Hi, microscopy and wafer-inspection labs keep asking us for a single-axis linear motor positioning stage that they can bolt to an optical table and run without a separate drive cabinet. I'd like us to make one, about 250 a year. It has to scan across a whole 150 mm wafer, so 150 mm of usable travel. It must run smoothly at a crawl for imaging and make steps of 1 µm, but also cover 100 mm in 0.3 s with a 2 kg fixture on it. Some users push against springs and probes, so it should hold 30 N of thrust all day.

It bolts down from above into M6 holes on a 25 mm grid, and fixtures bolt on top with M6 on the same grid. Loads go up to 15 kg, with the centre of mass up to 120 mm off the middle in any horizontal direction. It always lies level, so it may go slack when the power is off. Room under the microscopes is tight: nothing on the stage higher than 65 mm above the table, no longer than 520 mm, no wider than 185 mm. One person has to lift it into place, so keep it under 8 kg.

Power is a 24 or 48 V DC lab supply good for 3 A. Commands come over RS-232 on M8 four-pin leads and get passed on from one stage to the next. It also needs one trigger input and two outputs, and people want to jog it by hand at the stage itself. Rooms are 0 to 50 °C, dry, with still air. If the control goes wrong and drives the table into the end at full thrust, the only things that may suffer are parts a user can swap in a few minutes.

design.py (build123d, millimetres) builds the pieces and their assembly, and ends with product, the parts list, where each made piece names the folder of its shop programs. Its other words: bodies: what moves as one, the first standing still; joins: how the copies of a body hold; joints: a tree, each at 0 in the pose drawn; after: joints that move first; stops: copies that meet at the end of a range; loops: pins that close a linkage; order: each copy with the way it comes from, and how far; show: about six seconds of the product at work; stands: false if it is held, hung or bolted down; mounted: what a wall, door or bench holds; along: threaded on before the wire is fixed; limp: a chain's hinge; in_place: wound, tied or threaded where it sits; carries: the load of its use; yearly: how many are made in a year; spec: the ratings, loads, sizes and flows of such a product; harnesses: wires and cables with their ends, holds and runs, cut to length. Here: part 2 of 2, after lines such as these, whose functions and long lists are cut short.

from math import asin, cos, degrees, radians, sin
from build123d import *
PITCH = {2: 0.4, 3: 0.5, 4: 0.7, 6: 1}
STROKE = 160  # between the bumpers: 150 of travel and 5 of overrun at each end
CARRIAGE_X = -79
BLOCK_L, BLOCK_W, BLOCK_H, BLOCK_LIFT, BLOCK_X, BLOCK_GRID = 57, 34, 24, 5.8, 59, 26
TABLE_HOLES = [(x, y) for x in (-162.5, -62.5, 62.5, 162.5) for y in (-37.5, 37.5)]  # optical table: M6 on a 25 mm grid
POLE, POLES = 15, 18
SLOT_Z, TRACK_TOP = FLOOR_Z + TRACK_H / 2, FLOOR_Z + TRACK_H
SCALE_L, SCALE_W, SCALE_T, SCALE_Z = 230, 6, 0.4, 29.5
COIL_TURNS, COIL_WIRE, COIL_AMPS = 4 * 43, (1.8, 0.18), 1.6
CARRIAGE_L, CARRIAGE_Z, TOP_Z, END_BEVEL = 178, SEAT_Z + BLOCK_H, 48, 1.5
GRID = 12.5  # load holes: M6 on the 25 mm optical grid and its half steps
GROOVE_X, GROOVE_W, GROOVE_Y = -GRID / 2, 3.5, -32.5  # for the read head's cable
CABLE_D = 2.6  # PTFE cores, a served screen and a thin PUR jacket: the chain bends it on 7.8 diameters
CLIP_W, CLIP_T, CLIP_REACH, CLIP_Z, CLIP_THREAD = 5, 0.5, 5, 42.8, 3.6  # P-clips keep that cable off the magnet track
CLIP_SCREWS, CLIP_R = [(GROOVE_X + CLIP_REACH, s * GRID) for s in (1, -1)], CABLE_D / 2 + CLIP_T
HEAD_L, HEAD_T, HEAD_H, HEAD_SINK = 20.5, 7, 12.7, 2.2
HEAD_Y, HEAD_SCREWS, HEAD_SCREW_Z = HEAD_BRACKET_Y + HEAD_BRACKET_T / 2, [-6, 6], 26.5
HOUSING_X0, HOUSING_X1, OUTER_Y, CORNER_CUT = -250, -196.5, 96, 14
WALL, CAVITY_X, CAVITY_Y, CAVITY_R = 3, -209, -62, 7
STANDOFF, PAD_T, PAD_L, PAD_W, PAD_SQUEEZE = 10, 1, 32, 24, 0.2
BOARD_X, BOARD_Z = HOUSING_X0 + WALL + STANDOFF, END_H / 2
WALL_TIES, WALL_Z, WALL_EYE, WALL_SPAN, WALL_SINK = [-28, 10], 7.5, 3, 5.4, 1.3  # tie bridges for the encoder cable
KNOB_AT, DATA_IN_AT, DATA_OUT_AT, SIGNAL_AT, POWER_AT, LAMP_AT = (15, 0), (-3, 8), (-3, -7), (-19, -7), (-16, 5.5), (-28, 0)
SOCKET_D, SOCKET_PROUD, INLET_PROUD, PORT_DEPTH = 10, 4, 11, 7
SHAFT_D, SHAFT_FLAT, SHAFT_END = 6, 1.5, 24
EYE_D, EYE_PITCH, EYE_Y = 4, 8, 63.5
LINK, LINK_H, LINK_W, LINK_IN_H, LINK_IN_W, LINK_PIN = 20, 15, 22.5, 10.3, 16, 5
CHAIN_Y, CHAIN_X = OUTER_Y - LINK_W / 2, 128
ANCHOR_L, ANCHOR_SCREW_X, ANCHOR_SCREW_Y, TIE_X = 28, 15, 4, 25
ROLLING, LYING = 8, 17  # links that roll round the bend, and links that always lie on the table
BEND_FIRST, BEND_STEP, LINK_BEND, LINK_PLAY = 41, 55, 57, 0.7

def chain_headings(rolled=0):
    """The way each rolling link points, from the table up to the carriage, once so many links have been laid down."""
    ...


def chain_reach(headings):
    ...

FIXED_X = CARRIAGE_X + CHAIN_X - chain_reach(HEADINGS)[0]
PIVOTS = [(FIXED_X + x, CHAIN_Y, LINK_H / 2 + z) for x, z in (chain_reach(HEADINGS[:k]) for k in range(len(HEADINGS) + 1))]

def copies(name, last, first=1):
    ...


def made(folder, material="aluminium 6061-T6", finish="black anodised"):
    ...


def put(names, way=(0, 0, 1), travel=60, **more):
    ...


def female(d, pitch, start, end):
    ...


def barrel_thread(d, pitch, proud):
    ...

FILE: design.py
LEFT, RIGHT, FRONT, BACK, BELOW = (-1, 0, 0), (1, 0, 0), (0, -1, 0), (0, 1, 0), (0, 0, -1)
BLACK, BRIGHT = "blackened steel", "stainless steel"
GUIDE = "profile rail ball guide size 15, 356 long, two preloaded blocks with steel end plates"
CHAIN = {"bought": "energy chain 10 x 16, pitch 20, R20, with pivoting end links", "material": "PA6", "finish": "black plastic", "grams": 3}
DIAL = "rotary encoder EC11 with detents and push switch, 6 mm flatted shaft"
SOCKET_THREADS = [barrel_thread(SOCKET_D, 0.75, SOCKET_PROUD), female(8, 1, *([0, 0, STANDOFF + WALL + SOCKET_PROUD - z] for z in (0, PORT_DEPTH)))]
HOME, AWAY = -STROKE / 2 - CARRIAGE_X, STROKE / 2 - CARRIAGE_X
IN_CHAIN, JACKET_END = 553, 9  # cable between the chain's ties, and beyond the last hold
WALL_X, CABLE_Z = CAVITY_X - 1.5, CLIP_Z - CLIP_R  # the cables' way along the housing, and under the carriage
POTTED = [*copies("Coil", 6), *copies("Thermistor", 2)]
END_STOP = ["Bumper post", "Post screw", "Bumper"]
ON_PANEL = ["Data inlet-1", "Data socket-1", "Signal socket-1", "Status LED-1"]
ON_CARRIAGE = ["Carriage-1", *copies("Ball block", 4), *copies("Block screw", 16), *POTTED, "Coil casting-1",
               *copies("Coil skin", 2), "Coil bar-1", "Coil board-1", *copies("Coil board screw", 2), *copies("Carriage screw", 6),
               "Head bracket-1", "Read head-1", *copies("Head screw", 2), "Chain bracket-1", *copies("Bracket screw", 2),
               "Bracket lid-1", "Lid screw-1", "Chain moving end-1", *copies("Chain screw", 2), *copies("Cable clip", 2), *copies("Clip screw", 2)]
LATER = {"after": "Chain screw-3"}
UNDER_BLOCKS = [f"Rail screw-{k}" for k in (1, 3, 7, 9)]


def chain_bends(rolled=0):
    headings = chain_headings(rolled)
    return [b - a for a, b in zip([0, *headings], headings)]


def jogged(rolled, seconds):
    travel = chain_reach(chain_headings(rolled))[0] - chain_reach(chain_headings())[0]
    hinges = {f"chain {k}": now - drawn for k, (now, drawn) in enumerate(zip(chain_bends(rolled), chain_bends()), 1) if k not in (3, ROLLING)}
    return {"move": {"travel": travel, "jog": 2 * travel, **hinges}, "seconds": seconds, "steady": True}


def on_carriage(x, y, z):
    return [CARRIAGE_X + x, y, z]


def harness(name, after, lane, ref, far_end, near_strip, far_strip, in_housing, in_bracket, in_carriage, holds, cables):
    """Screened cables through the chain, tied at both end links, sleeved through the bracket and tied in its tunnel."""
    # The wires at each end are the cables' own cores, and their screens are joined to GND at the controller
    y, rise = CHAIN_Y + lane * ANCHOR_SCREW_Y, 1 + CABLE_D * len(cables) / 4
    cores = [(wire, *core) for _, _, wire, some in cables for core in some]
    pin = {net: str(k) for k, (_, net, _, _) in enumerate(cores, 1)}
    return {"name": name, "after": after,
            "ends": {"controller": {"board": "Controller board-1", "ref": ref, **LATER}, "carriage": far_end,
                     "near strip": {"by": "strip", **near_strip, **LATER},
                     "far strip": {"on": "Carriage-1", "by": "strip", "at": on_carriage(*far_strip), "along": FRONT}},
            "holds": {"fixed tie": {"tie": "Chain fixed end-1", "at": [FIXED_X - TIE_X, y, LINK_H / 2 - rise], "along": RIGHT, **LATER},
                      "moving tie": {"tie": "Chain moving end-1", "at": on_carriage(CHAIN_X - TIE_X, y, CARRIAGE_Z + LINK_H / 2 + rise), "along": RIGHT,
                                     "after": "Chain screw-1"},
                      "tunnel tie": {"tie": "Chain bracket-1", "at": on_carriage(-lane * EYE_PITCH / 2, EYE_Y, CABLE_Z), "along": FRONT,
                                     "after": "Chain screw-1"}, **holds},
            "runs": [["controller", *in_housing, "fixed tie"], {"via": ["fixed tie", IN_CHAIN, "moving tie"], "chain": True},
                     {"via": ["moving tie", *in_bracket, "tunnel tie"], "cover": "braid"}, ["tunnel tie", *in_carriage, "carriage"]],
            "cables": [{"kind": f"{size} screened high-flex miniature cable", "d": d, "from": "near strip", "to": "far strip",
                        "cores": [[net, pin[net], pin[net], colour, amps] for net, colour, amps in some]} for size, d, _, some in cables],
            "wires": [[net, f"{end}.{pin[net]}", f"{strip}.{pin[net]}", f"{wire} PTFE {colour}", amps] for wire, net, colour, amps in cores
                      for end, strip in (("controller", "near strip"), ("carriage", "far strip"))]}


product = {
    "name": "Linear motor positioning stage",
    "yearly": 250,
    "pieces": {
        "Base": made("base", finish="aluminium"),
        "Carriage": made("carriage"),
        "End plate": made("end_plate"),
        "Housing": made("housing"),
        "Chain bracket": made("chain_bracket"),
        "Coil bar": made("coil_bar"),
        "Head bracket": made("head_bracket"),
        "Knob": made("knob"),
        "Side cover": made("side_cover", "aluminium 5052-H32"),
        "Housing floor": made("housing_floor", "aluminium 5052-H32"),
        "Bracket lid": made("bracket_lid", "aluminium 5052-H32"),
        "Yoke": made("yoke", "mild steel S235", "nickel"),
        "Yoke plate": made("yoke_plate", "mild steel S235", "nickel"),
        "Coil": made("coil", "copper winding", "copper"),
        "Coil casting": made("coil_casting", "cast epoxy", "black plastic"),
        "Coil skin": made("coil_skin", "G10 laminate", "black plastic"),
        "Bumper": made("bumper", "rubber PU", "black rubber"),
        "Bumper post": made("bumper_post", "stainless steel 303", BRIGHT),
        "Coil board": made("coil_board", "FR4", "green plastic"),
        "Controller board": made("controller_board", "FR4", "green plastic"),
        "Rail": {"bought": GUIDE, "material": "steel", "finish": "steel", "grams": 540},
        "Ball block": {"bought": GUIDE, "material": "steel", "finish": "steel", "grams": 140,
                       "threads": [female(4, PITCH[4], [x, y, BLOCK_H], [x, y, BLOCK_H - 7]) for x in (-BLOCK_GRID / 2, BLOCK_GRID / 2) for y in (-BLOCK_GRID / 2, BLOCK_GRID / 2)]},
        "Magnet": {"bought": "NdFeB block magnet N50H 34 x 14 x 5, nickel plated", "material": "magnet NdFeB", "finish": "nickel", "grams": 18},
        "Encoder scale": {"bought": "self-adhesive steel tape scale, 20 um pitch with index mark, 6 x 230", "material": "stainless steel", "finish": "grey paint", "grams": 3},
        "Read head": {"bought": "optical encoder read head 5 V 0.3 W, 1 Vpp sine and cosine with index", "material": "aluminium", "finish": "black paint", "grams": 4},
        "Thermistor": {"bought": "thin-film NTC thermistor 10k, 0.5 thick", "material": "polyimide", "finish": "black plastic", "grams": 0.1},
        "Cable clip": {"bought": "nylon P-clip for 2.6 mm cable, 5 wide, M2", "material": "PA6", "finish": "black plastic", "grams": 0.1},
        "Chain link": CHAIN, "Chain moving end": CHAIN, "Chain fixed end": CHAIN,
        "Thermal pad": {"bought": "self-adhesive thermal gap pad 32 x 24 x 1", "material": "silicone", "finish": "grey rubber", "grams": 1},
        "Standoff": {"bought": "hexagon spacer M3 x 10, tapped through", "material": "brass", "finish": "nickel", "threads": [female(3, PITCH[3], [0, 0, 0], [0, 0, STANDOFF])]},
        "Data inlet": {"bought": "M8 4-pin male panel connector for boards, 60 V 4 A", "material": "brass", "finish": "nickel", "grams": 6,
                       "threads": [barrel_thread(8, 1, INLET_PROUD)]},
        "Data socket": {"bought": "M8 4-pin female panel connector for boards, 60 V 4 A", "material": "brass", "finish": "nickel", "grams": 7, "threads": SOCKET_THREADS},
        "Signal socket": {"bought": "M8 5-pin B-coded female panel connector for boards, 30 V 3 A", "material": "brass", "finish": "nickel", "grams": 7, "threads": SOCKET_THREADS},
        "Socket nut": {"bought": "panel nut M10 x 0.75", "material": "brass", "finish": "nickel", "threads": [female(SOCKET_D, 0.75, [0, 0, 0], [0, 0, 2])]},
        "Port nut": {"bought": "panel nut M8 x 1", "material": "brass", "finish": "nickel", "threads": [female(8, 1, [0, 0, 0], [0, 0, 2])]},
        "Status LED": {"bought": "green LED 3 mm 2 V 10 mA on a spacer", "material": "PC", "finish": "green plastic", "grams": 0.3},
        "Rotary encoder": {"bought": DIAL, "material": "zinc", "finish": "zinc steel", "grams": 4},
        "Rotary encoder shaft": {"bought": DIAL, "material": "aluminium", "finish": "aluminium", "grams": 1.5},
        **{name: {"bought": size, "finish": finish} for name, size, finish in [
            ("Rail screw", "ISO4762 M4x16", BLACK), ("Block screw", "ISO4762 M4x12", BLACK), ("Yoke screw", "ISO4762 M3x10", BLACK),
            ("Yoke bolt", "ISO4762 M3x22", BLACK), ("Yoke nut", "ISO4032 M3", BLACK), ("Post screw", "ISO4762 M3x8", BLACK),
            ("Track screw", "ISO4762 M3x30", BLACK), ("Carriage screw", "ISO4762 M3x12", BLACK), ("Bracket screw", "ISO4762 M3x6", BLACK),
            ("Knob screw", "ISO4026 M3x5", BLACK), ("End screw", "ISO4762 M4x35 10.9", "zinc steel"), ("Head screw", "ISO4762 M2x10", BRIGHT),
            ("Coil board screw", "ISO4762 M2x6", BRIGHT), ("Board screw", "ISO4762 M3x6", BRIGHT), ("Panel screw", "ISO10642 M3x8", BRIGHT),
            ("Chain screw", "ISO10642 M3x8", BRIGHT), ("Cover screw", "ISO10642 M2x6", BRIGHT), ("Floor screw", "ISO10642 M2x6", BRIGHT),
            ("Lid screw", "ISO10642 M2x20", BRIGHT), ("Clip screw", "ISO4762 M2x4", BRIGHT)]},
    },
    "bodies": {
        "frame": ["Base-1"],
        "carriage": ON_CARRIAGE,
        "knob": ["Knob-1", "Knob screw-1", "Rotary encoder shaft-1"],
        **{f"link {k}": [f"Chain link-{LYING + k}"] for k in range(1, ROLLING + 1)},
    },
    "joins": [  # all screws are also set with medium threadlocker
        *[[f"Magnet-{k + 1}", "Yoke plate-1" if k < POLES else "Yoke-1", "glue"] for k in range(2 * POLES)],
        *[[f"Bumper-{k}", f"Bumper post-{k}", "press"] for k in range(1, 5)],
        *[["Coil casting-1", name, "overmould"] for name in POTTED],
        # The skins line the potting mould, and the resin itself is their glue
        *[["Coil casting-1", name, "glue"] for name in copies("Coil skin", 2)],
        *[[name, "Coil board-1", "solder"] for name in POTTED],
        # Their pins go through the board and are left undrawn
        *[[name, "Controller board-1", "solder"] for name in [*ON_PANEL, "Rotary encoder-1"]],
        *[[f"Chain link-{k}", f"Chain link-{k + 1}", "linked"] for k in range(1, LYING)],
        *[[name, "Coil bar-1", "glue"] for name in ["Coil casting-1", *copies("Coil skin", 2)]],
        ["Encoder scale-1", "Yoke-1", "glue"], ["Thermal pad-1", "Controller board-1", "glue"],
    ],
    "joints": [
        # Only the servo holds the carriage; without power it slides freely
        {"name": "travel", "type": "slide", "on": "frame", "moves": "carriage", "at": [CARRIAGE_X, 0, SLOT_Z], "axis": RIGHT, "range": [HOME, AWAY]},
        # The knob rests in the encoder's detents, and also pushes in by 0.5
        {"name": "jog", "type": "hinge", "on": "frame", "moves": "knob", "at": [HOUSING_X0, KNOB_AT[0], BOARD_Z + KNOB_AT[1]], "axis": RIGHT},
        *[{"name": f"chain {k + 1}", "type": "hinge", "on": f"link {k}" if k else "frame", "moves": f"link {k + 1}", "at": PIVOTS[LYING + k],
           "axis": FRONT, "range": [-LINK_PLAY - bend, LINK_BEND - bend], "limp": True} for k, bend in enumerate(chain_bends())],
    ],
    "loops": [{"between": [f"link {ROLLING}", "carriage"], "at": PIVOTS[-1], "axis": FRONT}],  # this end link pivots both ways
    "stops": [{"joint": "travel", "at": HOME, "between": ["Ball block-1", "Bumper-1"]},
              {"joint": "travel", "at": AWAY, "between": ["Ball block-2", "Bumper-3"]}],
    "order": [
        {"put": ["Base-1"]},
        put(["Rail-1", *copies("Ball block", 2)]), put(["Rail-2", *copies("Ball block", 4, 3)]),
        put([name for name in copies("Rail screw", 12) if name not in UNDER_BLOCKS]),
        put(UNDER_BLOCKS, aside={name: [35, 0, 0] for name in copies("Ball block", 4)}),
        # The magnets are spaced by a comb, and the rows, which pull with 700 N, are closed in a screw jig
        {"group": "lower row", "steps": [{"put": ["Yoke plate-1"]}, put(copies("Magnet", POLES))]},
        {"group": "track", "steps": [{"put": ["Yoke-1"]}, put(copies("Magnet", 2 * POLES, POLES + 1), BELOW), put(["@lower row"], BELOW),
                                     put(copies("Yoke screw", 9), BELOW), put(copies("Yoke nut", 9), BELOW), put(copies("Yoke bolt", 10)),
                                     put(["Encoder scale-1"], FRONT)]},
        {"group": "forcer", "steps": [{"put": copies("Coil", 6)}, put(copies("Thermistor", 2)), put(["Coil skin-1"], BELOW), put(["Coil skin-2"]),
                                      {"put": ["Coil casting-1"], "in_place": "poured"},
                                      put(["Coil bar-1"], BACK), put(["Coil board-1"], BACK), put(copies("Coil board screw", 2), BACK)]},
        {"group": "head", "steps": [{"put": ["Head bracket-1"]}, put(["Read head-1"], BACK), put(copies("Head screw", 2), BACK)]},
        {"group": "table", "steps": [{"put": ["Carriage-1"]}, put(["@head"], BELOW), put(copies("Carriage screw", 6, 5)),
                                     put(copies("Cable clip", 2), BELOW), put(copies("Clip screw", 2), BELOW),
                                     put(["@forcer"], BELOW), put(copies("Carriage screw", 4)),
                                     {"group": "wing", "steps": [{"put": ["Chain bracket-1"]}, put(["Chain moving end-1"]), put(copies("Chain screw", 2))]},
                                     put(["@wing"], BELOW), put(copies("Bracket screw", 2)),
                                     put(["Bracket lid-1"], BELOW), put(["Lid screw-1"], BELOW)]},
        put(["@table"]), put(copies("Block screw", 16)),
        put(["@track"], RIGHT, 200), put(copies("Track screw", 8, 5)),
        put(copies("Track screw", 4), aside={name: [AWAY, 0, 0] for name in ON_CARRIAGE}),
        {"group": "board", "steps": [{"put": ["Controller board-1"]}, put(["Rotary encoder-1", "Rotary encoder shaft-1"], LEFT),
                                     put([*ON_PANEL, "Thermal pad-1", *copies("Standoff", 4)], LEFT),
                                     put(copies("Board screw", 4), RIGHT)]},
        {"group": "controller", "steps": [{"put": ["Housing-1"]}, {"put": ["@board"], "path": [[SHAFT_END - STANDOFF + 0.5, 0, 0], [0, 0, -60]]},
                                          put(copies("Panel screw", 4), LEFT), put(copies("Socket nut", 2), LEFT), put(["Port nut-1"], LEFT),
                                          put(["Knob-1"], LEFT), put(["Knob screw-1"], BELOW),
                                          *[put(copies(name, 2), RIGHT) for name in END_STOP]]},
        {"group": "end", "steps": [{"put": ["End plate-1"]}, *[put(copies(name, 4, 3), LEFT) for name in END_STOP]]},
        put(["@controller"], LEFT), put(["@end"], RIGHT), put(copies("End screw", 4)),
        put(["Side cover-2"], BELOW), put(copies("Cover screw", 6, 4), BACK),
        put(["Chain fixed end-1"], BELOW), put(copies("Chain screw", 4, 3), BELOW),
        # The links snap together, and their crossbars close over the cables
        *[{"put": [name], "in_place": "opened"} for name in copies("Chain link", LYING + ROLLING)],
        put(["Housing floor-1"], BELOW), put(copies("Floor screw", 4), BELOW),
        put(["Side cover-1"], FRONT), put(copies("Cover screw", 3), FRONT),
    ],
    "harnesses": [
        harness("Motor", "Carriage screw-1", -1, "J2", {"board": "Coil board-1", "ref": "J1"},
                near_strip={"on": "Chain fixed end-1", "at": [FIXED_X - TIE_X - JACKET_END, CHAIN_Y - ANCHOR_SCREW_Y, 5.2], "along": RIGHT}, far_strip=(EYE_PITCH / 2, EYE_Y - JACKET_END, CABLE_Z),
                in_housing=[24, "near strip", JACKET_END],
                in_bracket=[115, on_carriage(88, 81, 49), on_carriage(58, 80, 42), on_carriage(20, 80, 41)],
                in_carriage=[JACKET_END, "far strip", 18], holds={},
                cables=[("3x0.14", CABLE_D, "AWG26", [("U", "red", COIL_AMPS), ("V", "white", COIL_AMPS), ("W", "black", COIL_AMPS)]),
                        ("2x0.08", 2.3, "AWG28", [("NTC", "yellow", 0.001), ("GND", "blue", 0.001)])]),
        harness("Encoder", "Carriage screw-5", 1, "J3",
                {"on": "Read head-1", "by": "lead", "at": on_carriage(GROOVE_X, HEAD_Y + HEAD_T / 2, SCALE_Z + HEAD_H / 2), "out": (0, 0, 1), "pitch": 0.3},
                near_strip={"on": "Housing-1", "at": [WALL_X, -38, WALL_Z], "along": BACK}, far_strip=(GROOVE_X, -GRID - JACKET_END, CABLE_Z),
                in_housing=[24, "near strip", 10, "wall 1", 38, "wall 2", 110, [-216, 55, 26], [-226, 83, 20]],
                in_bracket=[120, on_carriage(88, 89, 49), on_carriage(58, 87, 42), on_carriage(18, 84, 41)],
                in_carriage=[51.2, "clip 1", 2 * GRID, "clip 2", JACKET_END, "far strip", 13],
                holds={**{f"wall {k}": {"tie": "Housing-1", "at": [WALL_X, y, WALL_Z], "along": FRONT, **LATER} for k, y in enumerate(WALL_TIES, 1)},
                       **{f"clip {k}": {"by": f"Cable clip-{k}", "at": on_carriage(GROOVE_X, y, CABLE_Z), "along": FRONT, "after": "Clip screw-1"}
                          for k, (_, y) in enumerate(CLIP_SCREWS, 1)}},
                cables=[("8x0.03", CABLE_D, "AWG32", [("+5V", "brown", 0.06), ("GND", "white", 0.06), ("SIN_P", "red", 0.01), ("SIN_N", "blue", 0.01),
                                                      ("COS_P", "yellow", 0.01), ("COS_N", "green", 0.01), ("INDEX_P", "violet", 0.01), ("INDEX_N", "grey", 0.01)])]),
    ],
    "show": [jogged(k / 4, 0.18) for k in [*range(1, 16), *range(14, -1, -1)]],
    "stands": False, "mounted": ["Base-1"],
    "carries": [{"on": ["Carriage-1"], "newtons": 200}],
    "spec": {"size": [471, 166.5, 58], "grams": 7200, "volts": 48, "watts": 48 * 3, "range_c": [0, 50],
             "mates": [["Base-1", "table holes M6", [*TABLE_HOLES[2], 0], BELOW], ["Carriage-1", "table holes M6", [CARRIAGE_X, 0, TOP_Z], [0, 0, 1]],
                       ["Data inlet-1", "M8x1"], ["Data socket-1", "M8x1"], ["Signal socket-1", "M8x1"]],
             "work": [{"drive": "travel", "by": "motor", "out": "travel", "travel": 150, "newtons": 35, "rated": 40}],  # 40 N is the peak, at 2.5 A
             "loads": [{"on": "Carriage-1", "newtons": 200, "way": BELOW, "at": on_carriage(x, y, TOP_Z)}
                       for x, y in ((0, 0), (150, 0), (0, -150))]},  # centred, and 30 N m in pitch and in roll
}
